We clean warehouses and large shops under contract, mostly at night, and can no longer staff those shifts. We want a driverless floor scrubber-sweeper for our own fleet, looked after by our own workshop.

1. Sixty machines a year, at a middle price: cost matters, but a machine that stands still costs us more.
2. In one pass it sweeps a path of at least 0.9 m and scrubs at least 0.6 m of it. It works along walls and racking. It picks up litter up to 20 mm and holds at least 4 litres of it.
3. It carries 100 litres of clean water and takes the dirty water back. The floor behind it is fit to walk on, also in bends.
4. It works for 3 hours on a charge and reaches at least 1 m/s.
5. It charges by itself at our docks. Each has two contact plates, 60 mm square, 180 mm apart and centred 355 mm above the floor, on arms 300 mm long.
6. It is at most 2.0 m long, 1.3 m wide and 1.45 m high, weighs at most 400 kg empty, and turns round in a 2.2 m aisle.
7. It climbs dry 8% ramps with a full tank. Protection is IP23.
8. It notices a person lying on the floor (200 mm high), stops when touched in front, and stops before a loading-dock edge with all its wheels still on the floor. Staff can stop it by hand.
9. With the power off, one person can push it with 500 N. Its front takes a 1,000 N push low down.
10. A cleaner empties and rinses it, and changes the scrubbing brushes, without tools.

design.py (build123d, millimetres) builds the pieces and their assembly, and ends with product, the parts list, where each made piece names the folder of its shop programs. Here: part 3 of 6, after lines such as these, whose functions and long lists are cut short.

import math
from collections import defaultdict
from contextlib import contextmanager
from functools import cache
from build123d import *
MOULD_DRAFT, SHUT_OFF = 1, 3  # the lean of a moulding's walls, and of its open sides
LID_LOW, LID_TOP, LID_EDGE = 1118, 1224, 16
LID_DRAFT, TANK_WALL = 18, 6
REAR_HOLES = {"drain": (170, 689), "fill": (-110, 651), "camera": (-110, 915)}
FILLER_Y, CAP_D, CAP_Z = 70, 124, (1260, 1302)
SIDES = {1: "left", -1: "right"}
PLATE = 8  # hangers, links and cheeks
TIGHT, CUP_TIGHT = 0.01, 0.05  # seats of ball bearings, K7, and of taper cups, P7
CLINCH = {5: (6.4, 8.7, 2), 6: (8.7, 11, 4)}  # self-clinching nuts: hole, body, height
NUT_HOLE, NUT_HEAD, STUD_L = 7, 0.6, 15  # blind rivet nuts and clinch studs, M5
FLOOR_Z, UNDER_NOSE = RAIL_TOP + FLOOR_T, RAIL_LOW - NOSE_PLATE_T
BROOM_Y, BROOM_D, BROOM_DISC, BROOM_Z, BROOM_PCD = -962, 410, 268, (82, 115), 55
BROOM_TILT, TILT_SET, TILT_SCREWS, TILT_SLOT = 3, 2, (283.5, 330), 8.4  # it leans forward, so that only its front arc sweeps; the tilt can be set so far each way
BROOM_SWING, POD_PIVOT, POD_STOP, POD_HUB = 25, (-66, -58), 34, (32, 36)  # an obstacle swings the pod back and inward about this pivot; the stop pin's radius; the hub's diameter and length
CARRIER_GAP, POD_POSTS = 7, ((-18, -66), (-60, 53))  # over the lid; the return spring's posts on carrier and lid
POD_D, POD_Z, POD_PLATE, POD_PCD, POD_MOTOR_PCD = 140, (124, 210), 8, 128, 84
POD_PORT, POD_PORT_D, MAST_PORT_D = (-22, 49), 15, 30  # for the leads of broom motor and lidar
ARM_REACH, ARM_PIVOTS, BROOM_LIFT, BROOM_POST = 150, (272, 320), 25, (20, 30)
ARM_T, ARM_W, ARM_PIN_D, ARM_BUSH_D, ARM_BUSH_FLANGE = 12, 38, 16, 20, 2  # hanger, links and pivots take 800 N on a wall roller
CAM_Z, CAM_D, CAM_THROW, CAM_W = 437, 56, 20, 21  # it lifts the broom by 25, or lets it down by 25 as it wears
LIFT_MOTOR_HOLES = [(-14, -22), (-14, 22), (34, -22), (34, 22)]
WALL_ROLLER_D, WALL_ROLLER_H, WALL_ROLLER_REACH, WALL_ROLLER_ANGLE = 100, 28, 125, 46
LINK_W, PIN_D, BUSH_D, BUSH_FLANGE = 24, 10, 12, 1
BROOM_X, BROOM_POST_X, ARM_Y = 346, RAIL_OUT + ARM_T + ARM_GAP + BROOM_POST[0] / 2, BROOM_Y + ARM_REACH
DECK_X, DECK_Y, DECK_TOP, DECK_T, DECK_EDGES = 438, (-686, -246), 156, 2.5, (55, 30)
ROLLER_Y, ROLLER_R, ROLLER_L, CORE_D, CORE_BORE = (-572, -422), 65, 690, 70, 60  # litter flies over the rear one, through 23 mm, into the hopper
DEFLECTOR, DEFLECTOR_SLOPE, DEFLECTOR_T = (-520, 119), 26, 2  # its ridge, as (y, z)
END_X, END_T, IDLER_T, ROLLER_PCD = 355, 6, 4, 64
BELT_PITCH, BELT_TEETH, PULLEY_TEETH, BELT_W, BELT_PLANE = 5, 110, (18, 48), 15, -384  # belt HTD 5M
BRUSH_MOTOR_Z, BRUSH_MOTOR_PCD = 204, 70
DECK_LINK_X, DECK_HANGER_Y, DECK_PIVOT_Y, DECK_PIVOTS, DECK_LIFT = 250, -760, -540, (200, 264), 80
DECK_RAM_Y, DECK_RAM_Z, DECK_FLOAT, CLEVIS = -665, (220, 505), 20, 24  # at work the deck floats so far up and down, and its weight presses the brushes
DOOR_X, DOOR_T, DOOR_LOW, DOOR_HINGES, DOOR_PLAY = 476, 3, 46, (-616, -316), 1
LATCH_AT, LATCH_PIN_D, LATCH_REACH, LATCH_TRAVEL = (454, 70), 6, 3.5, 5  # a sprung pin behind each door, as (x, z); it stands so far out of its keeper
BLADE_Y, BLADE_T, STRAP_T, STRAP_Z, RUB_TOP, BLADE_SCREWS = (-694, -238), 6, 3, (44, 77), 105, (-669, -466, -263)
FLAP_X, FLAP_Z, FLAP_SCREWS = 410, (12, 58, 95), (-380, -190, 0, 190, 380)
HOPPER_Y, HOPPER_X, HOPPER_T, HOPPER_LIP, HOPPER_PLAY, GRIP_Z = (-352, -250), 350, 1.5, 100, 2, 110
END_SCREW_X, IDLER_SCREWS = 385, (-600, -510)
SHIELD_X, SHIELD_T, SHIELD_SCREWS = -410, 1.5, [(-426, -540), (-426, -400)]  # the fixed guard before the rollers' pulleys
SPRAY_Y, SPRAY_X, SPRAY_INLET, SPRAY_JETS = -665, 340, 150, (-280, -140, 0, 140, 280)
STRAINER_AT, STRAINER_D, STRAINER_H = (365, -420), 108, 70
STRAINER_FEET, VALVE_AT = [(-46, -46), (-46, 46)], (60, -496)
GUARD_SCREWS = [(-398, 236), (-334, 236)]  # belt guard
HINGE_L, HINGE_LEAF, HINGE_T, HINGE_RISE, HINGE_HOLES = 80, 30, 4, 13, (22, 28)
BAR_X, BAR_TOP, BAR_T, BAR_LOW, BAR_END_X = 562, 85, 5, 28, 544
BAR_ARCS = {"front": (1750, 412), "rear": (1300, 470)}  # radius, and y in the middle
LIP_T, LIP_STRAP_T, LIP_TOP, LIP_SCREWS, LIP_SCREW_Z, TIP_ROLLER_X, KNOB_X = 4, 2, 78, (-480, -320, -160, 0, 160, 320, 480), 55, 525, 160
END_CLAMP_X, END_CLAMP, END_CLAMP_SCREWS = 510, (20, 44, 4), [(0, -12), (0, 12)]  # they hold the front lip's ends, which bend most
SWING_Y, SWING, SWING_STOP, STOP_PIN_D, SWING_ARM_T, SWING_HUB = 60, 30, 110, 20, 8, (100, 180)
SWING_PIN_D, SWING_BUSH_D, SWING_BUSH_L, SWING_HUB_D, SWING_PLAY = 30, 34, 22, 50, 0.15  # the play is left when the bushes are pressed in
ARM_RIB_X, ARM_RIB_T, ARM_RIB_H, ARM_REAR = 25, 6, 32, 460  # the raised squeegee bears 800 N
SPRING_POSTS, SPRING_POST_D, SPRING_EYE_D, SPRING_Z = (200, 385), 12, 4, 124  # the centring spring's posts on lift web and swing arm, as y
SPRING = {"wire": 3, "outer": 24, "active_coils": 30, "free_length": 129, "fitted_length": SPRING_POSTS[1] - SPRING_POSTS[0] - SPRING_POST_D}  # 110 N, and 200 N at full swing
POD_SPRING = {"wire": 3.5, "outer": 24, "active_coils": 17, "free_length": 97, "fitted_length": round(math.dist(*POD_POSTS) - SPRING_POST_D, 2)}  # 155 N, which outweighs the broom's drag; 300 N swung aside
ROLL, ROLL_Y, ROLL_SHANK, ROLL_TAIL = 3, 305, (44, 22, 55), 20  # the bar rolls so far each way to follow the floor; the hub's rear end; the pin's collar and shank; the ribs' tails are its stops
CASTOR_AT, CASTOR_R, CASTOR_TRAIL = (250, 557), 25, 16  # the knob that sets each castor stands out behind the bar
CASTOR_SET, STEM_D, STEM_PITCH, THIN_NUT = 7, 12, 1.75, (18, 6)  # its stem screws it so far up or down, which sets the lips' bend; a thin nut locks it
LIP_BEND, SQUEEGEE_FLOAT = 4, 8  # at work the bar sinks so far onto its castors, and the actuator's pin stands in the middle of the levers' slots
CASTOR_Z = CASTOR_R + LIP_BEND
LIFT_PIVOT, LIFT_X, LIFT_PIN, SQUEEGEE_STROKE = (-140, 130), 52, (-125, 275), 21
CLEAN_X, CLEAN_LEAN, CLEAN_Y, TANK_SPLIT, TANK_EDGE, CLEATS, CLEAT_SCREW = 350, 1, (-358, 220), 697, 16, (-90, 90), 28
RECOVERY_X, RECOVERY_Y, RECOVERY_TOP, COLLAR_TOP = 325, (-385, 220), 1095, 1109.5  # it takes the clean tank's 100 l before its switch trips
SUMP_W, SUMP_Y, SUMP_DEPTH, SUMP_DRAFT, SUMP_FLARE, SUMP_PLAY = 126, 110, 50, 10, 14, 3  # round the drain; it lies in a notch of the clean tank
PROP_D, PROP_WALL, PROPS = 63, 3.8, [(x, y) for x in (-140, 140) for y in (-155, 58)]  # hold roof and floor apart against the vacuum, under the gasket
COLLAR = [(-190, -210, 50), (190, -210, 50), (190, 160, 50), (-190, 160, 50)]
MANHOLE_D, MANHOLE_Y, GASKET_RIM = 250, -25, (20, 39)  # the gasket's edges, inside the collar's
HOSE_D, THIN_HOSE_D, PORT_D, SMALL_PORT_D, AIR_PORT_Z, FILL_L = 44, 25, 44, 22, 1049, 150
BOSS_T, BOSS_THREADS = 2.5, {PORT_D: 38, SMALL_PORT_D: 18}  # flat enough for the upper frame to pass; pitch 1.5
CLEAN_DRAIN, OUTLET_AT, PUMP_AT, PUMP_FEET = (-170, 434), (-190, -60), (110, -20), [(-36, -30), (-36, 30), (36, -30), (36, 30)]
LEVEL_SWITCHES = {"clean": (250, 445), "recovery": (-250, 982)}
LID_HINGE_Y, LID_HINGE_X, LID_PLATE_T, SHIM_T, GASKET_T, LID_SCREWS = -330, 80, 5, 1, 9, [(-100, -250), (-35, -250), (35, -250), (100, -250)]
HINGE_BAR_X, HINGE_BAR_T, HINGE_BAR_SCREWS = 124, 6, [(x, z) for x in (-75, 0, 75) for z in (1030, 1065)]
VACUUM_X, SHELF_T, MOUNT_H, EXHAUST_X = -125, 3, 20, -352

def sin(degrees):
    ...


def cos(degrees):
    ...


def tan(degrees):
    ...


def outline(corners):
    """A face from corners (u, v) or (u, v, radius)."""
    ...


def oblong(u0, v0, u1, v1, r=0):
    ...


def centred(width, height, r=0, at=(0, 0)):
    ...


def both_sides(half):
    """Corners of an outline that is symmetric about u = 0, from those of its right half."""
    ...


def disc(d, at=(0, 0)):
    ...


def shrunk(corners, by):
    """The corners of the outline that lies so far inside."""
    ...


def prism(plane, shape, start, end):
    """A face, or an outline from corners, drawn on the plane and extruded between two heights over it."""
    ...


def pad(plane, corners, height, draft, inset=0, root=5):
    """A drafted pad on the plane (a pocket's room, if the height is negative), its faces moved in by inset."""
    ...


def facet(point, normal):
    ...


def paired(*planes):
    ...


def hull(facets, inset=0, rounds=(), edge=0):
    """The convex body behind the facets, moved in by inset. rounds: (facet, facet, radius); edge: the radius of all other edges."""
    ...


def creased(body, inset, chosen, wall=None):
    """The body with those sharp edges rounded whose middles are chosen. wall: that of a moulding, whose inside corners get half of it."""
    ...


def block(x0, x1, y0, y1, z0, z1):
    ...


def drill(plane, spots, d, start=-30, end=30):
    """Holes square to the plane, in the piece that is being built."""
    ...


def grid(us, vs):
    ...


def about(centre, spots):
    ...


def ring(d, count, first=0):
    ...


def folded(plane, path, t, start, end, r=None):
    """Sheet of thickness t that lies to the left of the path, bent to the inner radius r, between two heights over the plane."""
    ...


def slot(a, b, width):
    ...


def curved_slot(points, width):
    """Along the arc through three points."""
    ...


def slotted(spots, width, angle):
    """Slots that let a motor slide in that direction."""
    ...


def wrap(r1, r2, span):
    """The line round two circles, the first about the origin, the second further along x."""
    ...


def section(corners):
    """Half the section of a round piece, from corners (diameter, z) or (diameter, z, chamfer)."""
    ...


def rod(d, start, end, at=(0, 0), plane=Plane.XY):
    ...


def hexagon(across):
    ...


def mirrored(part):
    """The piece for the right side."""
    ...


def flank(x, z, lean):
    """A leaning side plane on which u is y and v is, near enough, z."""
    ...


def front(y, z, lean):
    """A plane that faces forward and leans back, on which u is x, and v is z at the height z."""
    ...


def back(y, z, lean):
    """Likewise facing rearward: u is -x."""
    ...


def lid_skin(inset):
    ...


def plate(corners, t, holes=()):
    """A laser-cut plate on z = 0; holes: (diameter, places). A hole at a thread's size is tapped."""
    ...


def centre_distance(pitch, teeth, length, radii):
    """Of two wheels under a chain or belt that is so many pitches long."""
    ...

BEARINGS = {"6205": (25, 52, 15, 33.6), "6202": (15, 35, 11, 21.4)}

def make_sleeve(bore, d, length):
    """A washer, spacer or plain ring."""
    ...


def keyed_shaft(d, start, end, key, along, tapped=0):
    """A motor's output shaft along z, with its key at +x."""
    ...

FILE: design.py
def make_cam_set_screw():
    with BuildPart() as screw:
        revolve(section([(0, -20), (4, -20, 0.45), (4, 0), (0, 0)]))
        add(prism(Plane.XY, hexagon(2), -2.5, 0), mode=Mode.SUBTRACT)
    return screw.part


def make_lift_motor():
    """Worm gear motor; its face is z = 0 and the motor lies at +x."""
    with BuildPart() as motor:
        add([prism(Plane.XY, oblong(-20, -28, 40, 28, 5), -4, 0), prism(Plane.XY, oblong(-18, -17, 40, 17, 4), -33, 0), rod(32, 40, 100, (0, -17), Plane.YZ), rod(13, 0, 1)])
        drill(Plane.XY, [(0, 0)], 8.1, -20, 1)
        drill(Plane.XY, LIFT_MOTOR_HOLES, 4.5)
    return motor.part


def make_lift_motor_shaft():
    with BuildPart() as shaft:
        add(rod(7.98, -19.8, ARM_T + ARM_BUSH_FLANGE + CAM_W))
        add(block(3, 5, -5, 5, ARM_T + 10, 40), mode=Mode.SUBTRACT)  # flat
    return shaft.part


def make_broom_post():
    with BuildPart() as post:
        add(prism(Plane.XY, centred(*BROOM_POST), ARM_PIVOTS[0] - BROOM_LIFT / 2 - 13, TILT_SCREWS[1] + 12))
        drill(Plane.YZ, [(0, z - BROOM_LIFT / 2) for z in ARM_PIVOTS], 12)
        drill(Plane.YZ, grid([0], TILT_SCREWS), 8)
    return post.part


LEANING = Pos(0, 0, (BROOM_D / 2 + 1.5) * sin(BROOM_TILT)) * Rot(BROOM_TILT, 0, 0)  # the place of pod and broom; the foremost bristles touch the floor
CARRIER_Z, EAR_X = POD_Z[1] + CARRIER_GAP, BROOM_POST_X + BROOM_POST[0] / 2 - BROOM_X
POD_SPRING_Z = CARRIER_Z + PLATE + SPRING_Z - SWING_HUB[0] - PLATE


def pod_stop(swung=0):
    """Where the stop pin stands when the pod has swung so far."""
    return POD_PIVOT[0] - POD_STOP * sin(swung), POD_PIVOT[1] + POD_STOP * cos(swung)


@cache
def make_broom_carrier_left():  # the pod hangs from its hub, and its ear is clamped to the post at the tilt that is wanted
    (y, z), (clamp_y, clamp_z) = (tuple(Plane(LEANING).to_local_coords(Vector(0, 0, level)))[1:] for level in TILT_SCREWS)
    (px, py), outer, play = POD_PIVOT, EAR_X + PLATE, (TILT_SCREWS[1] - TILT_SCREWS[0]) * tan(TILT_SET) - 0.2
    plan = [(outer, -34), (EAR_X - 14, -34), (-4, py - 24, 12), (px - 26, py - 24, 20), (px - 26, py + 48, 10), (-30, py + 48, 14), (EAR_X - 11, 34), (outer, 34)]
    ear = [(-34, CARRIER_Z), (34, CARRIER_Z), (34, clamp_z + 15, 10), (clamp_y - 17, clamp_z + 15, 10), (-34, CARRIER_Z + 26)]
    with BuildPart() as carrier:
        add(folded(Plane.XZ, [(px - 30, CARRIER_Z), (outer, CARRIER_Z), (outer, clamp_z + 20)], PLATE, -100, 100))
        add(prism(Plane.XY, plan, CARRIER_Z, clamp_z + 20), mode=Mode.INTERSECT)
        add(block(-100, EAR_X - PLATE, -100, 100, CARRIER_Z, CARRIER_Z + PLATE) + prism(Plane.YZ, ear, EAR_X - PLATE, outer), mode=Mode.INTERSECT)
        drill(Plane.YZ, [(y, z)], 8.2, EAR_X, outer)
        add(prism(Plane.YZ, slot(*[(clamp_y + s * play * cos(BROOM_TILT), clamp_z - s * play * sin(BROOM_TILT)) for s in SIDES], TILT_SLOT), EAR_X, outer), mode=Mode.SUBTRACT)
        drill(Plane.XY, [POD_PIVOT], POD_HUB[0] + 0.3, CARRIER_Z, CARRIER_Z + PLATE)
        add(prism(Plane.XY, curved_slot([pod_stop(0.4 + k * (BROOM_SWING / 2 - 0.4)) for k in range(3)], SPRING_POST_D + 0.6), CARRIER_Z, CARRIER_Z + PLATE), mode=Mode.SUBTRACT)
    return carrier.part


def make_broom_carrier_right():
    return mirrored(make_broom_carrier_left())


def make_pod_hub():
    d, length = POD_HUB
    with BuildPart() as hub:
        revolve(section([(ARM_BUSH_D, 0, 0.5), (d, 0, 0.5), (d, length, 0.5), (ARM_BUSH_D, length, 0.5)]))
    return hub.part


def make_pod_stop_pin():
    with BuildPart() as pin:
        add(rod(SPRING_POST_D, 0, CARRIER_GAP + PLATE + 1))
    return pin.part


def make_pod_spring():  # it holds the pod out against its stop
    return make_spring(POD_SPRING)


def make_pod_spring_post():
    return make_spring_post(SPRING_Z - POD_SPRING_Z + POD_Z[1])


def make_pod_lid():
    (px, py), (qx, qy) = POD_PIVOT, POD_POSTS[1]
    lobe = outline([(-10, py + 10), (px + 4, py - 20, 16), (px - 18, py - 8, 14), (qx - 12, qy + 14, 10), (-10, qy + 14)])  # for pivot, stop pin and spring
    return plate((disc(POD_D) + lobe).faces()[0], POD_PLATE, [(5.5, ring(POD_PCD, 3, 60 - WALL_ROLLER_ANGLE)), (POD_PORT_D, [POD_PORT]), (12, [POD_PIVOT])])


def make_pod_tube():
    return make_sleeve(POD_D - 6, POD_D, POD_Z[1] - POD_Z[0] - 2 * POD_PLATE)


def make_pod_base():
    lobe = outline([(0, -50), (WALL_ROLLER_REACH + 24, -24, 20), (WALL_ROLLER_REACH + 24, 24, 20), (0, 50)])
    return plate((disc(POD_D) + lobe).faces()[0], POD_PLATE, [(5, ring(POD_PCD, 3, 60)), (5.5, ring(POD_MOTOR_PCD, 4, 45)), (40.5, [(0, 0)]), (8, [(WALL_ROLLER_REACH, 0)])])


def make_broom_motor():
    """Flat brushed motor with a planetary stage, standing on z = 0."""
    with BuildPart() as motor:
        revolve(section([(16.1, -5), (40, -5), (40, 0), (100, 0), (100, 28), (112, 28), (112, 66, 4), (0, 66), (0, 20), (16.1, 20)]))
        drill(Plane.XY, ring(POD_MOTOR_PCD, 4, 45), 5, 0, 10)
    return motor.part


def make_broom_motor_shaft():
    base = POD_Z[0] + POD_PLATE
    with BuildPart() as shaft:
        add([keyed_shaft(15.98, BROOM_Z[0] + 8.3 - base, 19.8, 5, (BROOM_Z[0] + 11 - base, BROOM_Z[1] - 2 - base), 6), rod(22, BROOM_Z[1] - base, -5.2)])
    return shaft.part


def make_broom_hub():
    low, top = BROOM_Z[0] + 8, BROOM_Z[1]
    with BuildPart() as hub:
        revolve(section([(16, low, 0.5), (36, low, 1), (36, top - 10), (72, top - 10, 0.5), (72, top, 0.5), (16, top, 0.5)]))
        add(block(0, 10.3, -2.5, 2.5, low, top), mode=Mode.SUBTRACT)  # keyway
        drill(Plane.XY, ring(BROOM_PCD, 3, 60), 6, top - 10, top)
    return hub.part


def make_broom_disc():
    low, top = BROOM_Z
    with BuildPart() as plate_:
        revolve(section([(36.4, top - 16), (160, top - 16), (170, low), (BROOM_DISC, low, 2), (BROOM_DISC, top, 3), (72.4, top), (72.4, top - 10), (36.4, top - 10)]))
        drill(Plane.XY, ring(BROOM_PCD, 3, 60), 6.6, low, top)
    return plate_.part

def make_broom_bristles():
    top = BROOM_Z[0]
    with BuildPart() as bristles:
        extrude(Plane.XY.offset(top - 2) * (disc(252) - disc(172)), 2)
        tufts = []
        for count, root, tip, first in ((56, 118, BROOM_D / 2 - 8, 0), (40, 98, BROOM_D / 2 - 48, 3)):
            for k in range(count):
                plane = Plane.XY.rotated((0, 0, first + 360 * k / count))
                tufts.append(Solid.make_loft([plane.offset(z) * outline(about((r, 0), hexagon(d))).outer_wire() for z, r, d in ((0, tip, 16), (top - 2, root, 10))], ruled=True))
        add(tufts)
    return bristles.part


def make_wall_roller():
    with BuildPart() as roller:
        revolve(section([(PIN_D + 0.1, 0), (24, 0), (26, 1), (WALL_ROLLER_D, 1, 4), (WALL_ROLLER_D, WALL_ROLLER_H + 1, 4), (34, WALL_ROLLER_H + 1), (30, 19.8), (PIN_D + 0.1, 19.8)]))
    return roller.part


# ---------------------------------------------------------------- scrub deck
DECK_UNDER = DECK_TOP - DECK_T
PULLEY_RADII = [n * BELT_PITCH / 2 / math.pi for n in PULLEY_TEETH]
BELT_SPAN = centre_distance(BELT_PITCH, PULLEY_TEETH, BELT_TEETH, PULLEY_RADII)
BELT_ANGLE = math.degrees(math.asin((BRUSH_MOTOR_Z - ROLLER_R) / BELT_SPAN))
BRUSH_MOTORS = [(y + math.sqrt(BELT_SPAN ** 2 - (BRUSH_MOTOR_Z - ROLLER_R) ** 2), BRUSH_MOTOR_Z) for y in ROLLER_Y]
DOOR_AXIS = DECK_X + 2
VALVE_FEET = [(0, -26), (0, 26)]
HINGE_STUDS = [(s * (DOOR_AXIS - HINGE_HOLES[0]), y + v * HINGE_HOLES[1]) for s in SIDES for y in DOOR_HINGES for v in SIDES]
DECK_NUTS, FLAP_HOLES = about(STRAINER_AT, STRAINER_FEET) + about(VALVE_AT, VALVE_FEET), grid(FLAP_SCREWS, [sum(FLAP_Z[1:]) / 2])


def make_deck_housing():
    (y0, y1), (front_edge, rear_edge) = DECK_Y, DECK_EDGES
    top = Plane.XY.offset(DECK_TOP)
    with BuildPart() as housing:
        add(folded(Plane.YZ, [(y1 - 30, rear_edge), (y1, rear_edge), (y1, DECK_TOP), (y0, DECK_TOP), (y0, front_edge)], DECK_T, -DECK_X, DECK_X))
        add(prism(top, oblong(BELT_PLANE - 13, ROLLER_Y[0] + 20, BELT_PLANE + 13, y1 - 24, 5), -5, 1), mode=Mode.SUBTRACT)  # way for the belts
        drill(top, HINGE_STUDS, 5, -5, 1)
        drill(top, DECK_NUTS, CLINCH[5][0], -5, 1)
        drill(top, grid([END_SCREW_X], IDLER_SCREWS), 6.6, -5, 1)
        drill(top, SHIELD_SCREWS, 5.5, -5, 1)
        drill(top, [(SPRAY_INLET, SPRAY_Y)], 9, -5, 1)
        drill(Plane.XZ.offset(-y0), FLAP_HOLES, CLINCH[5][0], -5, 1)
    return housing.part


def make_drive_plate():
    y0, y1, low = DECK_Y[0] + DECK_T, DECK_Y[1] - DECK_T, DECK_EDGES[1] + DECK_T
    axes = [(y, ROLLER_R) for y in ROLLER_Y]
    corners = [(y0, low + 12, 10), (ROLLER_Y[0] - 40, low - 10, 30), (ROLLER_Y[1] + 40, low - 10, 15), (HOPPER_Y[0] - 12, low), (y1 - 5, low), (y1, low + 5), (y1, DECK_UNDER - 5), (y1 - 5, DECK_UNDER), (y0 + 5, DECK_UNDER), (y0, DECK_UNDER - 5)]
    return plate(corners, END_T, [(48.3, axes), (5, [p for a in axes for p in about(a, ring(ROLLER_PCD, 3, 90))])])


def make_deflector():  # turns the litter rearward; welded under the roof it is also the deck's torsion box
    y, z = DEFLECTOR
    depth = DECK_UNDER - z
    with BuildPart() as deflector:
        add(folded(Plane.YZ, [(y + depth / tan(DEFLECTOR_SLOPE), DECK_UNDER), (y, z), (y - depth * tan(DEFLECTOR_SLOPE), DECK_UNDER)], DEFLECTOR_T, -END_X, END_X - 5))
    return deflector.part


def make_pulley_shield():  # it takes a key to get at the belts
    y0, y1, lip = DECK_Y[0] + 6, DECK_Y[1] - 6, DECK_EDGES[1] + 5
    with BuildPart() as shield:
        add(folded(Plane.XZ, [(SHIELD_X, 0), (SHIELD_X, DECK_UNDER), (2 - DECK_X, DECK_UNDER)], SHIELD_T, -y1, -y0))
        add(prism(Plane.YZ, [(y0, lip), (y0 + 40, lip - 11), (y1 - 70, lip - 11), (y1 - 40, lip), (y1, lip), (y1, DECK_TOP), (y0, DECK_TOP)], -DECK_X, 0), mode=Mode.INTERSECT)
        drill(Plane.XY, SHIELD_SCREWS, CLINCH[5][0], DECK_UNDER - SHIELD_T, DECK_UNDER)
    return shield.part


def make_motor_plate():
    (y0, z), (y1, _) = BRUSH_MOTORS
    corners = [(y0 - 48, DECK_TOP), (DECK_Y[1] - 6, DECK_TOP), (y1 + 42, z - 30), (y1 + 42, z + 46, 15), (y0 - 48, z + 46, 15)]
    slots = slotted(BRUSH_MOTORS, 50.3, BELT_ANGLE) + slotted([p for m in BRUSH_MOTORS for p in about(m, ring(BRUSH_MOTOR_PCD, 4, 45))], 5.5, BELT_ANGLE)
    return plate(outline(corners).cut(*slots), END_T, [(5, GUARD_SCREWS)])


BELT_GUARD, GUARD_WALL = Plane.YZ.offset(-END_X - END_T), 2.5


def belt_case(inset):
    """It stands on the motor plate, and runs on below the deck's top, where it is cut off."""
    (y0, z), (y1, _) = BRUSH_MOTORS
    side, depth = [(ROLLER_Y[0], DECK_TOP - 20, 6), (y1 + 47, DECK_TOP - 20, 6), (y1 + 47, z + 51, 18), (y0 - 31, z + 51, 40)], BELT_PLANE - 26 + END_X + END_T
    case = pad(BELT_GUARD, side, depth, MOULD_DRAFT, inset, inset)
    case -= [Solid.make_cone(6 + inset, 6.7 + inset, -depth, Plane(BELT_GUARD.from_local_coords((*spot, inset - GUARD_WALL)), z_dir=(-1, 0, 0))) for spot in GUARD_SCREWS]  # wells for the screws
    return creased(case.solid(), inset, lambda p: any(BELT_GUARD.to_local_coords(p).Z < depth / 2 or math.dist((p.Y, p.Z), spot) < 10 for spot in GUARD_SCREWS), GUARD_WALL)


def under_belt_guard():
    return prism(facet((BELT_GUARD.origin.X, DECK_MID, DECK_TOP + 0.5), (sin(SHUT_OFF), 0, cos(SHUT_OFF))), disc(900), -100, 0)


def make_belt_guard():
    with BuildPart() as guard:
        add(belt_case(0))
        add([belt_case(GUARD_WALL), under_belt_guard()], mode=Mode.SUBTRACT)
        drill(BELT_GUARD, GUARD_SCREWS, 5.5, -5, 1)
    return guard.part


def make_deck_bracket():  # its foot runs from the deck's front wall across the deflector
    top, fore, rear = DECK_PIVOTS[1] + 16, DECK_Y[0] + 6 - DECK_PIVOT_Y, 72
    corners = [(fore, DECK_TOP), (rear, DECK_TOP), (rear, DECK_TOP + 6), (30, DECK_TOP + 26, 25), (16, top, 12), (-16, top, 12), (-26, DECK_TOP + 44, 40), (fore, DECK_TOP + 10)]
    return plate(corners, PLATE, [(8, [(0, z) for z in DECK_PIVOTS])])


def make_deck_lug():  # the deck hangs by the top of the slot, and at work the pin stands in its middle
    z = DECK_RAM_Z[0]
    face = outline([(-15, DECK_TOP), (60, DECK_TOP), (18, z + 16, 12), (-15, z + 16, 12)])
    return plate(face - slot((0, z), (0, z - 2 * DECK_FLOAT), PIN_D + 0.2), PLATE)


def make_deck_link():
    eyes = [(0, 0), (DECK_PIVOT_Y - DECK_HANGER_Y, -DECK_LIFT / 2)]
    return plate(slot(*eyes, LINK_W), PLATE, [(BUSH_D, eyes)])


# The rollers' parts lie along z, which is the robot's x.
BEARING_ENDS = (-END_X - END_T - 6, -END_X + 37)
PULLEY_W, PULLEY_HUB = BELT_W + 5, 4
PULLEY_END = BELT_PLANE - PULLEY_W / 2 - PULLEY_HUB


def make_bearing_housing():
    (a, b), d, width = BEARING_ENDS, BEARINGS["6202"][1] - TIGHT, BEARINGS["6202"][2]
    with BuildPart() as housing:
        revolve(section([(d, a, 0.5), (76, a, 0.5), (76, a + 6), (48, a + 6), (48, b, 1), (d, b, 0.5), (d, b - width), (30, b - width), (30, a + width), (d, a + width)]))
        drill(Plane.XY, ring(ROLLER_PCD, 3, 90), 5.5, a, a + 6)
    return housing.part


ROLLER_KEYS = (BELT_PLANE - 1.5, BEARING_ENDS[1] + 18)


def make_roller_shaft():
    a, b = PULLEY_END + 0.5, BEARING_ENDS[1]
    with BuildPart() as shaft:
        revolve(section([(0, a), (15, a, 0.5), (15, b), (20, b), (20, b + 3), (15, b + 3), (15, b + 32.5, 0.5), (0, b + 32.5)]))
        add([prism(Plane.YZ, slot((0, z - 7.5), (0, z + 7.5), 5), 4.5, 8) for z in ROLLER_KEYS], mode=Mode.SUBTRACT)  # keyways
        drill(Plane.XY, [(0, 0)], 5, a, a + 12)
        drill(Plane.XY, [(0, 0)], 5, b + 20.5, b + 33)
    return shaft.part


def make_bearing_spacer():
    return make_sleeve(16, 20, BEARING_ENDS[1] - BEARING_ENDS[0] - 2 * BEARINGS["6202"][2])


def make_pulley_spacer():
    return make_sleeve(16, 20, BEARING_ENDS[0] - BELT_PLANE - PULLEY_W / 2)


DOG_Z, DOG_D, DOG_NOTCH = (BEARING_ENDS[1] + 3, BEARING_ENDS[1] + 33), CORE_BORE - 0.4, (8.4, 23.5, 23)  # notch: width, radius of its end's centre, depth


def make_drive_dog():  # the brush slips over it, and its ribs into the notches
    (a, b), (width, inner, depth) = DOG_Z, DOG_NOTCH
    with BuildPart() as dog:
        revolve(section([(15.05, a, 0.5), (DOG_D, a, 0.5), (DOG_D, b, 3), (15.05, b, 0.5)]))
        add(block(0, 9.8, -2.5, 2.5, a, b), mode=Mode.SUBTRACT)
        add([prism(Plane.XY, slot((0, s * inner), (0, s * DOG_D), width), b - depth, b) for s in SIDES], mode=Mode.SUBTRACT)
    return dog.part


def make_roller_core():
    a = BEARING_ENDS[1] + 11
    with BuildPart() as core:
        extrude(Plane.XY.offset(-ROLLER_L / 2) * (disc(CORE_D) - disc(CORE_BORE)), ROLLER_L)
        add([block(-4, 4, s * (CORE_BORE / 2 - 6), s * (CORE_BORE / 2 + 1), z, z + 40) for s in SIDES for z in (a, -a - 40)])  # driving ribs at both ends, so that it goes in either way round
    return core.part


def make_roller_bristles():
    rows, tufts, pitch = 12, 23, ROLLER_L / 23
    star = [(r * cos(360 * k / rows + a), r * sin(360 * k / rows + a)) for k in range(rows) for r, a in ((CORE_D / 2 + 3, -6), (ROLLER_R, -6), (ROLLER_R, 6), (CORE_D / 2 + 3, 6))]
    with BuildPart() as bristles:
        add([rod(CORE_D + 2, -ROLLER_L / 2, ROLLER_L / 2), *[prism(Plane.XY.rotated((0, 0, 5 * abs(k))), star, (k - 0.4) * pitch, (k + 0.4) * pitch) for k in range(-(tufts // 2), tufts // 2 + 1)]])
        drill(Plane.XY, [(0, 0)], CORE_D, -ROLLER_L, ROLLER_L)
    return bristles.part


def make_idler_pin():
    seat = ROLLER_L / 2
    with BuildPart() as pin:
        revolve(section([(0, seat - 12), (15.01, seat - 12, 0.5), (15.01, seat), (20, seat), (20, END_X, 0.5), (0, END_X)]))
        drill(Plane.XY, [(0, 0)], 8, seat - 12, END_X)
    return pin.part


def make_idler_hub():
    end, (_, d, width, _) = ROLLER_L / 2, BEARINGS["6202"]
    with BuildPart() as hub:
        revolve(section([(28, end - 24), (DOG_D, end - 24, 3), (DOG_D, end), (CORE_D - 2, end), (CORE_D - 2, end + 4, 0.5), (d - TIGHT, end + 4, 0.5), (d - TIGHT, end - width), (28, end - width)]))
    return hub.part


def make_idler_plate():  # its top flange is screwed up against the deck
    with BuildPart() as idler:
        add(folded(Plane.XZ, [(END_SCREW_X + 15, DECK_UNDER), (END_X, DECK_UNDER), (END_X, 35)], IDLER_T, -ROLLER_Y[1] - 45, 55 - ROLLER_Y[0]))
        drill(Plane.XY, grid([END_SCREW_X], IDLER_SCREWS), CLINCH[6][0], DECK_UNDER - IDLER_T, DECK_UNDER)
        drill(Plane.YZ, [(y, ROLLER_R) for y in ROLLER_Y], 9, END_X, END_X + IDLER_T)
    return idler.part


def make_thumb_screw():
    """DIN 464, M6 x 12."""
    with BuildPart() as screw:
        revolve(section([(0, -12), (6, -12, 0.6), (6, 0), (12, 0), (12, 10), (24, 10, 0.5), (24, 15, 0.5), (0, 15)]))
    return screw.part


HOPPER_LOW = DECK_EDGES[1] + DECK_T


def make_hopper():
    y0, y1 = HOPPER_Y
    with BuildPart() as hopper:
        add(folded(Plane.YZ, [(y0, HOPPER_LIP), (y0, HOPPER_LOW), (y1, HOPPER_LOW), (y1, DECK_UNDER - 12)], HOPPER_T, -HOPPER_X, HOPPER_X, 3))
        drill(Plane.XY, grid(range(-300, 301, 50), (y0 + 25, y0 + 55)), 4.5, HOPPER_LOW, HOPPER_LOW + HOPPER_T)  # drains
    return hopper.part


def make_hopper_end():
    return plate(oblong(HOPPER_Y[0], HOPPER_LOW, HOPPER_Y[1], DECK_UNDER - 12, 4.5), HOPPER_T)


def make_hopper_ledge():  # carries and guides the hopper all along, and reaches out past it as a lead-in
    fence, end, low = HOPPER_Y[0] - HOPPER_PLAY, END_SCREW_X + 25, HOPPER_LOW - DECK_T
    with BuildPart() as ledge:
        add(folded(Plane.YZ, [(fence - DECK_T, low + 16), (fence - DECK_T, low), (DECK_Y[1] - 30, low)], DECK_T, -END_X, end))
        add([prism(Plane.XY, oblong(x - 110, HOPPER_Y[0] + 18, x + 110, HOPPER_Y[0] + 64, 10), low, HOPPER_LOW) for x in (-220, 20, 260)], mode=Mode.SUBTRACT)  # the hopper drains through them
    return ledge.part


def make_hopper_grip():  # a handle with a hand hole; the shut door stands before it
    (y0, y1), root, end = HOPPER_Y, HOPPER_X + HOPPER_T, DOOR_X - DOOR_T - 3
    with BuildPart() as grip:
        add(folded(Plane.XZ, [(end, GRIP_Z - 20), (end, GRIP_Z), (root, GRIP_Z)], HOPPER_T, 2 - y1, -y0 - 2))
        add(prism(Plane.XY, oblong(end - 50, y0 + 9, end - 14, y1 - 9, 12), GRIP_Z - HOPPER_T, GRIP_Z), mode=Mode.SUBTRACT)
    return grip.part


def make_spray_bar():
    with BuildPart() as bar:
        extrude(Plane.XY.offset(-SPRAY_X) * (disc(12) - disc(10)), 2 * SPRAY_X)
        drill(Plane.XZ, [(0, x) for x in SPRAY_JETS], 1.5, 0, 10)
        drill(Plane.XZ, [(0, SPRAY_INLET)], 8.1, -10, 0)
    return bar.part


def make_spray_inlet():
    return make_sleeve(6, 8, 35)


def make_tube_plug():
    with BuildPart() as plug:
        add([rod(9.8, -10, 0), rod(12, 0, 3)])
    return plug.part


def make_pulley(teeth, bore, key):
    """HTD 5M, flanged, about z = 0, with its hub at -z."""
    r, pitch, half = teeth * BELT_PITCH / 2 / math.pi - 0.57, 360 / teeth, PULLEY_W / 2
    tooth = [(r, -0.18), (r, 0.18), (r - 2.1, 0.3), (r - 2.1, 0.7)]
    with BuildPart() as wheel:
        add(prism(Plane.XY, [(q * cos((k + a) * pitch), q * sin((k + a) * pitch)) for k in range(teeth) for q, a in tooth], -half, half))
        add([rod(2 * r + 5, -half, 1.5 - half), rod(2 * r + 5, half - 1.5, half), rod(min(50, 2 * r - 5), -half - PULLEY_HUB, -half)])
        add([rod(bore, -30, 30), block(0, bore / 2 + 2.3, -key / 2, key / 2, -30, 30)], mode=Mode.SUBTRACT)
    return wheel.part


def make_brush_belt():
    """The small pulley turns about the origin, the large one further along x; the teeth aren't drawn."""
    loop = lambda h: wrap(*[r + h for r in PULLEY_RADII], BELT_SPAN)
    with BuildPart() as belt:
        add(prism(Plane.XY, Face(loop(1.2), [loop(-0.55)]), -BELT_W / 2, BELT_W / 2))
    return belt.part


def make_brush_motor():
    """Its face is z = 0, and its shaft points to -z."""
    with BuildPart() as motor:
        revolve(section([(12.1, -3), (50, -3), (50, 0), (90, 0, 1), (90, 16), (86, 16), (86, 165), (90, 165), (90, 185, 5), (0, 185), (0, 30), (12.1, 30)]))
        drill(Plane.XY, ring(BRUSH_MOTOR_PCD, 4, 45), 5, 0, 12)
    return motor.part


def make_brush_motor_shaft():
    seat = BELT_PLANE + END_X + PULLEY_W / 2
    with BuildPart() as shaft:
        add([keyed_shaft(11.98, PULLEY_END + END_X + 0.3, 29.8, 4, (seat - 22, seat - 2), 5), rod(17, seat, -3.2)])
    return shaft.part


def make_deck_door():
    """The left one; the right one is the same piece turned round."""
    half, low = (DECK_Y[1] - DECK_Y[0]) / 2 - DOOR_PLAY, DOOR_LOW
    with BuildPart() as door:
        add(folded(Plane.XY, [(DECK_X, -half), (DOOR_X, -half), (DOOR_X, half), (DECK_X, half)], DOOR_T, low, DECK_TOP - 2 * DOOR_T - 1))
        add(folded(Plane.XZ, [(DOOR_X, DECK_TOP - 20), (DOOR_X, DECK_TOP), (DOOR_AXIS + 3, DECK_TOP)], DOOR_T, 10 - half, half - 10))
        drill(Plane.XY, door_holes(), CLINCH[5][0], DECK_TOP - DOOR_T, DECK_TOP)
        drill(Plane.YZ, blade_holes(), CLINCH[5][0], DOOR_X - DOOR_T, DOOR_X)
        drill(Plane.XZ, [LATCH_AT], LATCH_PIN_D + 1, -half, half)  # for the latch
    return door.part


def make_latch_keeper():  # welded on the deck's rear wall
    x, z = LATCH_AT
    return plate(oblong(DECK_X - 30, z - 16, x + 13, z + 16, 5), END_T, [(10, [LATCH_AT])])


def make_latch_body():  # it is screwed into the keeper, whose face toward the door is z = 0
    with BuildPart() as body:
        add([rod(10, 0, END_T), prism(Plane.XY, hexagon(13), END_T, END_T + 5), rod(12, END_T + 5, 26)])
        drill(Plane.XY, [(0, 0)], LATCH_PIN_D + 0.1)
    return body.part


def make_latch_pin():  # the closing door meets the bevel, which is at +x, and pushes the pin back; the knob draws it
    r = LATCH_PIN_D / 2
    with BuildPart() as pin:
        revolve(section([(0, -LATCH_REACH), (LATCH_PIN_D, -LATCH_REACH), (LATCH_PIN_D, 26), (14, 26), (14, 32), (21, 36), (21, 42, 2), (0, 42)]))
        add(prism(Plane.XZ, [(r, 0), (r - LATCH_REACH / tan(35), -LATCH_REACH), (r, -LATCH_REACH)], -r, r), mode=Mode.SUBTRACT)
    return pin.part


DECK_MID = sum(DECK_Y) / 2
BLADE_HALF = (BLADE_Y[1] - BLADE_Y[0]) / 2


def door_holes():
    return [(DOOR_AXIS + HINGE_HOLES[0], y - DECK_MID + v * HINGE_HOLES[1]) for y in DOOR_HINGES for v in SIDES]


def blade_holes():
    return [(y - DECK_MID, sum(STRAP_Z) / 2) for y in BLADE_SCREWS]


def make_side_blade():
    return plate([(12 - BLADE_HALF, 0), (BLADE_HALF, 0), (BLADE_HALF, STRAP_Z[1]), (-BLADE_HALF, STRAP_Z[1]), (-BLADE_HALF, 30)], BLADE_T, [(6.5, blade_holes())])


def make_blade_strap():
    return plate(oblong(-BLADE_HALF, STRAP_Z[0], BLADE_HALF, STRAP_Z[1], 2), STRAP_T, [(5.5, blade_holes())])


def make_rub_bar():
    return plate(oblong(-BLADE_HALF, STRAP_Z[1] + 1, BLADE_HALF, RUB_TOP, 2), PLATE)


def make_front_flap():
    return plate(oblong(-FLAP_X, FLAP_Z[0], FLAP_X, FLAP_Z[2], 3), STRAP_T, [(6.5, FLAP_HOLES)])


def make_flap_strap():
    return plate(oblong(-FLAP_X, FLAP_Z[1], FLAP_X, FLAP_Z[2], 3), STRAP_T, [(5.5, FLAP_HOLES)])


def make_strainer():
    with BuildPart() as strainer:
        revolve(section([(0, 0), (STRAINER_D, 0), (STRAINER_D, STRAINER_H - 6), (STRAINER_D + 3, STRAINER_H - 6), (STRAINER_D + 3, STRAINER_H, 1.5), (0, STRAINER_H)]))
        add([prism(Plane.XY, slot((0, 0), p, 18), 0, 3.5) for p in STRAINER_FEET])
        add([rod(13, -STRAINER_D / 2 - 24, 0, (v, 30), Plane.YZ) for v in (-18, 18)])  # hose barbs
        add([rod(16, 20, 44, (-STRAINER_D / 2 - 2, -18)), block(-STRAINER_D / 2 - 24, -STRAINER_D / 2, -21, -15, 44, 50)])  # cock in the inlet
        add(rod(STRAINER_D - 8, 5, STRAINER_H - 8), mode=Mode.SUBTRACT)
        drill(Plane.YZ, [(-18, 30), (18, 30)], 9, -STRAINER_D, 0)
        drill(Plane.XY, STRAINER_FEET, 5.5)
    return strainer.part


def make_water_valve():
    with BuildPart() as valve:
        add([prism(Plane.XY, centred(24, 66, 5), 0, 3.5), block(-22, 22, -16, 16, 0, 42), prism(Plane.XY, centred(30, 30, 4), 42, 78), rod(13, -46, 0, (0, 30), Plane.YZ), rod(8, 0, 46, (0, 30), Plane.YZ)])
        drill(Plane.YZ, [(0, 30)], 6, -50, 50)
        drill(Plane.XY, VALVE_FEET, 5.5)
    return valve.part


# ---------------------------------------------------------------- squeegee
def bar_y(which, x, out=0):
    """Where the bar's front or rear face lies at x; out: further out from the bar."""
    r, apex = BAR_ARCS[which]
    return apex - r + math.sqrt((r + (out if which == "rear" else -out)) ** 2 - x * x)


def bar_middle(x):
    return x, (bar_y("front", x) + bar_y("rear", x)) / 2


def bar_spoke(which, x, z, out):
    """A plane on the bar's face, or further out, that looks away from the bar."""
    r, apex = BAR_ARCS[which]
    way, radial = (1 if which == "rear" else -1), Vector(x / r, math.sqrt(1 - (x / r) ** 2))
    return Plane(Vector(0, apex - r, z) + radial * (r + way * out), x_dir=(radial.Y, -radial.X, 0), z_dir=radial * way)


def bar_strip(which, out, t, half, low, high, hole):
    """A rolled strip along the bar."""
    rims = [[bar_spoke(which, x, 0, o).origin for x in (-half, 0, half)] for o in (out, out + t)]
    face = Face(Wire([Edge.make_three_point_arc(*rims[0]), Edge.make_line(rims[0][2], rims[1][2]), Edge.make_three_point_arc(*rims[1][::-1]), Edge.make_line(rims[1][0], rims[0][0])]))
    with BuildPart() as strip:
        add(prism(Plane.XY, face, low, high))
        for x in LIP_SCREWS:
            drill(bar_spoke(which, x, LIP_SCREW_Z, out), [(0, 0)], hole, -1, t + 1)
        for s in SIDES if which == "front" else ():
            drill(bar_spoke(which, s * END_CLAMP_X, LIP_SCREW_Z, out), END_CLAMP_SCREWS, hole, -1, t + 1)
    return strip.part


def make_bar_front():
    return bar_strip("front", -BAR_T, BAR_T, BAR_X - 6, BAR_LOW, BAR_TOP - BAR_T, 5)


def make_bar_rear():
    return bar_strip("rear", -BAR_T, BAR_T, BAR_X - 6, BAR_LOW, BAR_TOP - BAR_T, 5)


def make_front_lip():
    with BuildPart() as lip:
        add(bar_strip("front", 0, LIP_T, BAR_X + 12, 0, LIP_TOP, 6.5))
        for x in range(-400, 401, 160):  # notches let the water in
            add(prism(bar_spoke("front", x, 0, 0), centred(8, 24), -2, LIP_T + 2), mode=Mode.SUBTRACT)
    return lip.part


def make_rear_lip():
    return bar_strip("rear", 0, LIP_T, BAR_X + 12, 0, LIP_TOP, 6.5)


def make_front_lip_strap():
    return bar_strip("front", LIP_T, LIP_STRAP_T, BAR_X - 40, BAR_LOW, LIP_TOP, 5.5)


def make_rear_lip_strap():
    return bar_strip("rear", LIP_T, LIP_STRAP_T, BAR_X - 40, BAR_LOW, LIP_TOP, 5.5)


def make_end_clamp():
    width, height, t = END_CLAMP
    return plate(centred(width, height, 4), t, [(5.5, END_CLAMP_SCREWS)])


def make_bar_top():
    rims = [[(x, bar_y(which, x, 6)) for x in (-BAR_X, 0, BAR_X)] for which in BAR_ARCS]
    face = Face(Wire([Edge.make_three_point_arc(*rims[0]), Edge.make_line(rims[0][2], rims[1][2]), Edge.make_three_point_arc(*rims[1][::-1]), Edge.make_line(rims[1][0], rims[0][0])]))
    return plate(face, BAR_T, [(8.2, [bar_middle(s * x) for s in SIDES for x in (KNOB_X, TIP_ROLLER_X)]), (38.3, [bar_middle(0)])])


BAR_END_ANGLE = sum(math.degrees(math.asin(BAR_END_X / r)) for r, _ in BAR_ARCS.values()) / 2


def make_bar_end():  # shuts the room between the lips, so that the air comes in under the front lip
    half = (bar_y("rear", BAR_END_X) - bar_y("front", BAR_END_X)) * cos(BAR_END_ANGLE) / 2 + 0.5
    return plate(both_sides([(half, 0), (half, BAR_LOW), (half - BAR_T, BAR_LOW), (half - BAR_T, BAR_TOP - BAR_T)]), PLATE)


def make_suction_pipe():
    return make_sleeve(35, 38, 56)


def make_swing_arm():
    return plate(both_sides([(40, SWING_Y - 36, 20), (40, ROLL_Y, 5)]), SWING_ARM_T, [(SWING_PIN_D + 0.3, [(0, SWING_Y)]), (STOP_PIN_D + 0.3, [(0, SWING_Y + SWING_STOP)])])


def make_bar_carrier():  # it rolls on the swing arm, and holds bar and castors
    x, y = CASTOR_AT
    half = [(50, ROLL_Y + 3, 10), (x - 45, 392, 40), (x + 24, y - 70, 40), (x + 24, y + 22, 16), (x - 24, y + 22, 16), (x - 52, ARM_REAR, 15)]
    slots = [slot(spot, (spot[0], y), width) for spot, width in ((bar_middle(KNOB_X), 9), (bar_middle(-KNOB_X), 9), (bar_middle(0), 44))]  # open to the rear: a bar that snags pulls out
    return plate(outline(both_sides(half)).cut(*slots), SWING_ARM_T, [(STEM_D, grid((x, -x), [y]))])


def make_roll_pin():  # along z, from its collar's face; its shank is welded under the carrier
    (collar, neck, shank), d, end = ROLL_SHANK, SWING_PIN_D - SWING_PLAY, SWING_HUB[1] - SWING_HUB[0] + 4.2
    with BuildPart() as pin:
        revolve(section([(0, -neck - shank), (SWING_HUB_D, -neck - shank, 1), (SWING_HUB_D, -neck, 1), (collar, -neck), (collar, 0, 0.5), (d, 0), (d, end, 0.8), (0, end)]))
        drill(Plane.XY, [(0, 0)], 12, end - 26, end)
    return pin.part


def make_arm_rib():
    fore, low, stop = SWING_Y - 30, BAR_TOP - ARM_RIB_H, BAR_TOP - (ARM_RIB_X + ARM_RIB_T) * tan(ROLL)
    return plate([(fore, BAR_TOP), (fore, low, 10), (ROLL_Y + ROLL_TAIL, low, 10), (ROLL_Y + ROLL_TAIL, stop), (ROLL_Y, stop), (ROLL_Y - 6, BAR_TOP)], ARM_RIB_T)


def make_spring_post(low):  # the spring is hooked through its cross hole
    with BuildPart() as post:
        add(rod(SPRING_POST_D, low, SPRING_Z + 8))
        drill(Plane.YZ, [(0, SPRING_Z)], SPRING_EYE_D)
    return post.part


def make_long_spring_post():
    return make_spring_post(BAR_TOP + SWING_ARM_T)


def make_short_spring_post():
    return make_spring_post(SWING_HUB[0] + PLATE)


def make_spring(sizes):
    return make_sleeve(sizes["outer"] - 2 * sizes["wire"], sizes["outer"], sizes["fitted_length"])


def make_centring_spring():  # it holds the raised squeegee in the middle, and the floor's drag overcomes it
    return make_spring(SPRING)


def make_swing_pin():
    low, (bottom, top), d = BAR_TOP + SWING_ARM_T, SWING_HUB, SWING_PIN_D - SWING_PLAY
    with BuildPart() as pin:
        revolve(section([(0, BAR_TOP + 1), (SWING_PIN_D, BAR_TOP + 1, 0.5), (SWING_PIN_D, low), (48, low), (48, bottom - 2, 0.5), (d, bottom - 2), (d, top + 2.2, 0.8), (0, top + 2.2)]))
        drill(Plane.XY, [(0, 0)], 12, top - 24, top + 3)
    return pin.part


def make_swing_hub():
    low, high = SWING_HUB
    with BuildPart() as hub:
        revolve(section([(SWING_BUSH_D, low, 0.5), (SWING_HUB_D, low, 0.5), (SWING_HUB_D, high, 0.5), (SWING_BUSH_D, high, 0.5)]))
    return hub.part


def make_roll_hub():  # the same sleeve in stainless steel
    return make_swing_hub()


def make_stop_pin():
    with BuildPart() as pin:
        add(rod(STOP_PIN_D, BAR_TOP + 1, SWING_HUB[0] + PLATE + 2))
    return pin.part


def make_lift_web():
    x = LIFT_X + 2 * PLATE + 8
    ends = [Vector(0, SWING_Y) + Vector(0, SWING_STOP).rotate(Axis.Z, a) for a in (-SWING, 0, SWING)]
    return plate(outline(both_sides([(x, LIFT_PIVOT[0] + 30, 5), (x, SWING_Y + SWING_STOP + 8, 10), (14, SPRING_POSTS[0] + 10, 10)])) - curved_slot(ends, STOP_PIN_D + 0.6), PLATE, [(SWING_HUB_D + 0.3, [(0, SWING_Y)])])


def make_lift_bar():
    (y, z), low = LIFT_PIVOT, SWING_HUB[0] + PLATE
    return plate([(y - 16, z - 16, 12), (y + 20, z - 16), (y + 32, low), (SWING_Y, low), (SWING_Y, low + 16), (y + 20, z + 16), (y - 16, z + 16, 12)], PLATE, [(BUSH_D, [LIFT_PIVOT])])


def make_lift_lever():  # it runs back to the hub and is welded to it
    (y, z), low, hub = LIFT_PIN, SWING_HUB[0] + PLATE, SWING_Y - math.sqrt(SWING_HUB_D ** 2 - CLEVIS ** 2) / 2
    face = outline([(y + 22, low), (hub, low), (hub, SWING_HUB[1] - 8), (y + 62, SWING_HUB[1] + 12, 50), (y + SQUEEGEE_FLOAT + 17, z + 17, 12), (y - 20, z + 17, 12)])
    return plate(face - slot(LIFT_PIN, (y + SQUEEGEE_FLOAT, z), PIN_D + 0.2), PLATE)


def star_knob(height):
    return Part() + rod(20, 0, height - 18) + rod(50, height - 18, height) - [rod(20, 0, height, spot) for spot in ring(62, 6)]


def make_star_knob():
    with BuildPart() as knob:
        add([rod(8, -20, 0), star_knob(46)])
    return knob.part


KNOB_Z = BAR_TOP + SWING_ARM_T + 2 * THIN_NUT[1] + CASTOR_SET


def make_castor_knob():  # a thin nut locks it on the stem's end
    with BuildPart() as knob:
        add(star_knob(27))
        drill(Plane.XY, [(0, 0)], STEM_D, 0, 20)
    return knob.part


def make_castor_stem():
    shoulder = BAR_TOP - CASTOR_SET
    with BuildPart() as stem:
        add([rod(STEM_D, shoulder, KNOB_Z + 19), prism(Plane.XY, hexagon(19), shoulder - 6, shoulder), rod(34, shoulder - 11, shoulder - 6), rod(10, shoulder - 17, shoulder - 11), rod(18, shoulder - 19, shoulder - 16.2)])
    return stem.part


def make_castor_fork():  # it swivels on the stem, and trails at +y
    top = BAR_TOP - CASTOR_SET - 11.1
    with BuildPart() as fork:
        add([rod(38, top - 5, top), rod(8, -12, 12, (CASTOR_TRAIL, CASTOR_Z), Plane.YZ)])
        add([prism(Plane.YZ, [(-11, top - 5), (CASTOR_TRAIL - 7, CASTOR_Z - 9, 7), (CASTOR_TRAIL + 10, CASTOR_Z - 9, 7), (11, top - 5)], s * 12, s * 15) for s in SIDES])
        drill(Plane.XY, [(0, 0)], 10.1, top - 5, top)
    return fork.part


def make_castor_wheel():
    with BuildPart() as wheel:
        revolve(section([(8.1, -11.8), (20, -11.8), (22, -10), (2 * CASTOR_R, -10, 3), (2 * CASTOR_R, 10, 3), (22, 10), (20, 11.8), (8.1, 11.8)]))
    return wheel.part


# ---------------------------------------------------------------- tanks, rotationally moulded but for the lid
def ribs(plane, places, low, high, inset):
    """Stiffening grooves in a tank's wall."""
    return [pad(plane, oblong(u - 30, low, u + 30, high, 26), -12, 55, -inset) for u in places]


def sump(inset, rear):
    """The recovery tank's lowest point, and the flare that blends it into the floor."""
    x, ends = REAR_HOLES["drain"][0], [back(rear, 0, 0), Plane.XY.offset(TANK_SPLIT + 36), facet((0, 0, TANK_SPLIT - SUMP_DEPTH), (0, 0, -1))]
    walls = lambda draft: [front(SUMP_Y, TANK_SPLIT - SUMP_FLARE, -draft), *[facet((x + s * SUMP_W / 2, 0, TANK_SPLIT - SUMP_FLARE), (s * cos(draft), 0, -sin(draft))) for s in SIDES]]
    return [hull([*walls(draft), *ends], inset, edge=TANK_EDGE) for draft in (SUMP_DRAFT, 45)]


@cache
def clean_tank_skin(inset):
    side, walls = flank(CLEAN_X, FLOOR_Z, CLEAN_LEAN), [front(CLEAN_Y[0], 0, 0), back(CLEAN_Y[1], 0, 0)]
    top, x = Plane.XY.offset(TANK_SPLIT), REAR_HOLES["drain"][0]
    with BuildPart() as skin:
        add(hull([*paired(side), *walls, top, facet((0, 0, FLOOR_Z), (0, 0, -1))], inset, edge=TANK_EDGE))
        add(sump(-inset - SUMP_PLAY, CLEAN_Y[1] + 40), mode=Mode.SUBTRACT)
        add(ribs(top, (-200, -70), CLEAN_Y[0] + 50, CLEAN_Y[1] - 50, inset) + ribs(top, (70, 200), CLEAN_Y[0] + 50, SUMP_Y - 40, inset), mode=Mode.SUBTRACT)
        add(ribs(walls[0], (-200, 0, 200), FLOOR_Z + 50, TANK_SPLIT + 50, inset) + ribs(walls[1], (-x, 0, 230), FLOOR_Z + 70, TANK_SPLIT + 50, inset), mode=Mode.SUBTRACT)
    return skin.part


@cache
def recovery_tank_skin(inset):
    side, walls = flank(RECOVERY_X, 0, 0), [front(RECOVERY_Y[0], 0, 0), back(RECOVERY_Y[1], 0, 0)]
    top, low, high = Plane.XY.offset(RECOVERY_TOP), TANK_SPLIT - 50, RECOVERY_TOP - 30
    flanks = ribs(side, (-230, -82, 66), low, high, inset)
    with BuildPart() as skin:
        add(hull([*paired(side), *walls, top, facet((0, 0, TANK_SPLIT), (0, 0, -1))], inset, edge=TANK_EDGE))
        add([pad(top, COLLAR, COLLAR_TOP - RECOVERY_TOP, 45, inset, 12), *sump(inset, RECOVERY_Y[1])])
        add([*flanks, *[rib.mirror(Plane.YZ) for rib in flanks]], mode=Mode.SUBTRACT)
        add(ribs(walls[0], (-200, 200), low, high, inset) + ribs(walls[0], [0], low, high - 65, inset) + ribs(walls[1], (-65, 65, 185), low, high, inset), mode=Mode.SUBTRACT)
    return skin.part

def make_clean_tank():
    rear = Plane.XZ.offset(-CLEAN_Y[1])
    with BuildPart() as tank:
        add(clean_tank_skin(0) - clean_tank_skin(TANK_WALL))
        drill(rear, [REAR_HOLES["fill"]], PORT_D, -5, 12)
        drill(rear, [LEVEL_SWITCHES["clean"], CLEAN_DRAIN], SMALL_PORT_D, -5, 12)
        drill(Plane.XY.offset(FLOOR_Z), [OUTLET_AT], SMALL_PORT_D, -5, 12)
    return tank.part


def make_recovery_tank():
    rear = Plane.XZ.offset(-RECOVERY_Y[1])
    with BuildPart() as tank:
        add(recovery_tank_skin(0) - recovery_tank_skin(TANK_WALL))
        drill(Plane.XY.offset(COLLAR_TOP), [(0, MANHOLE_Y)], MANHOLE_D, -12, 1)
        drill(rear, [REAR_HOLES["drain"], (0, AIR_PORT_Z)], PORT_D, -5, 12)
        drill(rear, [LEVEL_SWITCHES["recovery"]], SMALL_PORT_D, -5, 12)
        drill(Plane.XZ.offset(-RECOVERY_Y[0]), [(VACUUM_X, AIR_PORT_Z)], PORT_D, -12, 5)
        drill(Plane.XZ.offset(-RECOVERY_Y[0]), HINGE_BAR_SCREWS, NUT_HOLE, -12, 5)
    return tank.part


def make_tank_prop():
    return make_sleeve(PROP_D - 2 * PROP_WALL, PROP_D, COLLAR_TOP - TANK_SPLIT - 2 * TANK_WALL)


def filler_opening():
    return disc(80, (0, FILLER_Y))


def make_tank_lid():
    with BuildPart() as lid:
        add(lid_skin(0) - lid_skin(TANK_WALL - 1))
        add(prism(Plane.XY, filler_opening(), LID_LOW - 10, LID_TOP + 1), mode=Mode.SUBTRACT)
        drill(Plane.XY.offset(LID_LOW), LID_SCREWS, NUT_HOLE, -1, 8)
    return lid.part


def make_lid_gasket():
    """Sponge, stretched by 2% round the lid's pad; the lid's weight seats it by 0.5 mm, and the tank's vacuum draws it tight."""
    return plate(outline(shrunk(COLLAR, GASKET_RIM[0])) - outline(shrunk(COLLAR, GASKET_RIM[1])), GASKET_T)


def make_lid_plate():
    holes = [(s * LID_HINGE_X + v * HINGE_HOLES[1], LID_HINGE_Y + HINGE_HOLES[0]) for s in SIDES for v in SIDES]
    return plate(oblong(-125, LID_HINGE_Y + 8, 125, -235, 5), LID_PLATE_T, [(5, holes), (5.5, LID_SCREWS)])


def make_hinge_shim():  # more or fewer of them set the gasket's squeeze
    return plate(oblong(HINGE_HOLES[0] - 8, -HINGE_L / 2, HINGE_LEAF, HINGE_L / 2, 2), SHIM_T, [(5.5, grid(HINGE_HOLES[:1], (HINGE_HOLES[1], -HINGE_HOLES[1])))])


def make_hinge_bar():
    """It is screwed to the recovery tank's front wall, so that hinges and collar keep their heights together."""
    holes = [(s * LID_HINGE_X + v * HINGE_HOLES[1], LID_HINGE_Y - HINGE_HOLES[0]) for s in SIDES for v in SIDES]
    y, (x, z) = RECOVERY_Y[0] - SHIM_T, HINGE_BAR_SCREWS[-1]
    with BuildPart() as bar:
        add(folded(Plane.YZ, [(y, HINGE_BAR_SCREWS[0][1] - 14), (y, LID_LOW - HINGE_BAR_T), (LID_HINGE_Y - 6, LID_LOW - HINGE_BAR_T)], HINGE_BAR_T, -HINGE_BAR_X, HINGE_BAR_X, 9))
        add(prism(Plane.XZ, both_sides([(x + 16, 0), (x + 16, z + 8), (HINGE_BAR_X, z + 26), (HINGE_BAR_X, LID_TOP)]), 0, 500), mode=Mode.INTERSECT)  # clear of the vacuum hose
        drill(Plane.XZ.offset(-y), HINGE_BAR_SCREWS, 5.5, 0, HINGE_BAR_T)
        drill(Plane.XY, holes, 5, LID_LOW - HINGE_BAR_T, LID_LOW)
    return bar.part


def make_filler_neck():
    """The recovery tank is rinsed through it; it passes both skins of the lid."""
    low = LID_LOW - 5 - LID_TOP
    with BuildPart() as neck:
        revolve(section([(72, low), (80, low), (80, 0), (108, 0), (108, 4), (92, 6), (92, CAP_Z[1] - LID_TOP - 8), (72, CAP_Z[1] - LID_TOP - 8)]))
    return neck.part


def make_filler_cap():
    low, high = (z - LID_TOP for z in CAP_Z)
    with BuildPart() as cap:
        revolve(section([(92, low), (CAP_D, low, 2), (CAP_D, high, 5), (0, high), (0, high - 8), (92, high - 8)]))
        drill(Plane.XY, ring(CAP_D + 46, 8, 10), 56, low, high)  # finger flutes
    return cap.part


def make_outlet_fitting():
    """Spin-welded; the tank's outer face is z = 0."""
    with BuildPart() as fitting:
        revolve(section([(9, -TANK_WALL), (SMALL_PORT_D, -TANK_WALL), (SMALL_PORT_D, 0), (SMALL_PORT_D + 8, 0), (SMALL_PORT_D + 8, 4), (13, 4), (13, 42, 1), (9, 42)]))
    return fitting.part


def make_tank_boss(seat):
    """A spin-welded, threaded socket; the tank's outer face is z = 0."""
    tapped = BOSS_THREADS[seat]
    with BuildPart() as boss:
        groove = [(seat, -22.2), (seat - 1.4, -22.2), (seat - 1.4, -18.8), (seat, -18.8)]  # basket and float snap into it
        revolve(section([(tapped - 6, -30), (seat, -30, 1), *groove, (seat, 0), (seat + 8, 0), (seat + 8, BOSS_T), (tapped, BOSS_T), (tapped, -14), (tapped - 6, -14)]))
    return boss.part


def make_hose_tail(seat, barb, length=42):
    """It is screwed into a tank's boss, on a flat seal."""
    tapped = BOSS_THREADS[seat]
    with BuildPart() as tail:
        revolve(section([(0, -12), (tapped, -12, 1), (tapped, BOSS_T), (barb, BOSS_T), (barb, length, 1), (0, length)]))
        add(prism(Plane.XY, ring(tapped + 10, 8), BOSS_T, 10))
        drill(Plane.XY, [(0, 0)], tapped - 6, -12, length)
    return tail.part


def make_level_switch():
    with BuildPart() as switch:
        add([rod(16, -14, 4), rod(18, -70, -14), prism(Plane.XY, hexagon(28), 4, 10), rod(8, 10, 20)])
    return switch.part


def make_level_switch_seal():
    """The switch's nut swells it in the tank's wall, which squeezes it by a seventh."""
    with BuildPart() as seal:
        revolve(section([(16, -14), (SMALL_PORT_D - 1, -14), (SMALL_PORT_D + 2, -TANK_WALL - 1), (SMALL_PORT_D + 1, -TANK_WALL), (SMALL_PORT_D + 1, 0), (30, 0), (30, 4), (16, 4)]))
    return seal.part


SOCKET = [(PORT_D + 0.3, 0), (PORT_D + 0.3, -8), (PORT_D - 1, -8.6), (PORT_D - 1, -10), (PORT_D + 0.3, -12), (PORT_D + 5, -12)]  # with a bead for the fitting's groove


def slotted_cup(d, plane, start, end):
    """Slots all round a cup, in the piece that is being built."""
    for a in range(0, 180, 30):
        add(prism(Plane(plane.location * Rot(0, 0, a)), centred(2 * d, 4), start, end), mode=Mode.SUBTRACT)


def make_debris_basket():
    """The inner end of its fitting is the origin."""
    with BuildPart() as basket:
        revolve(section([*SOCKET, (PORT_D + 5, 0), (70, 6), (70, 140), (0, 140), (0, 138), (66, 138), (66, 8), (PORT_D, 2)]))
        slotted_cup(70, Plane.XY, 18, 128)
    return basket.part
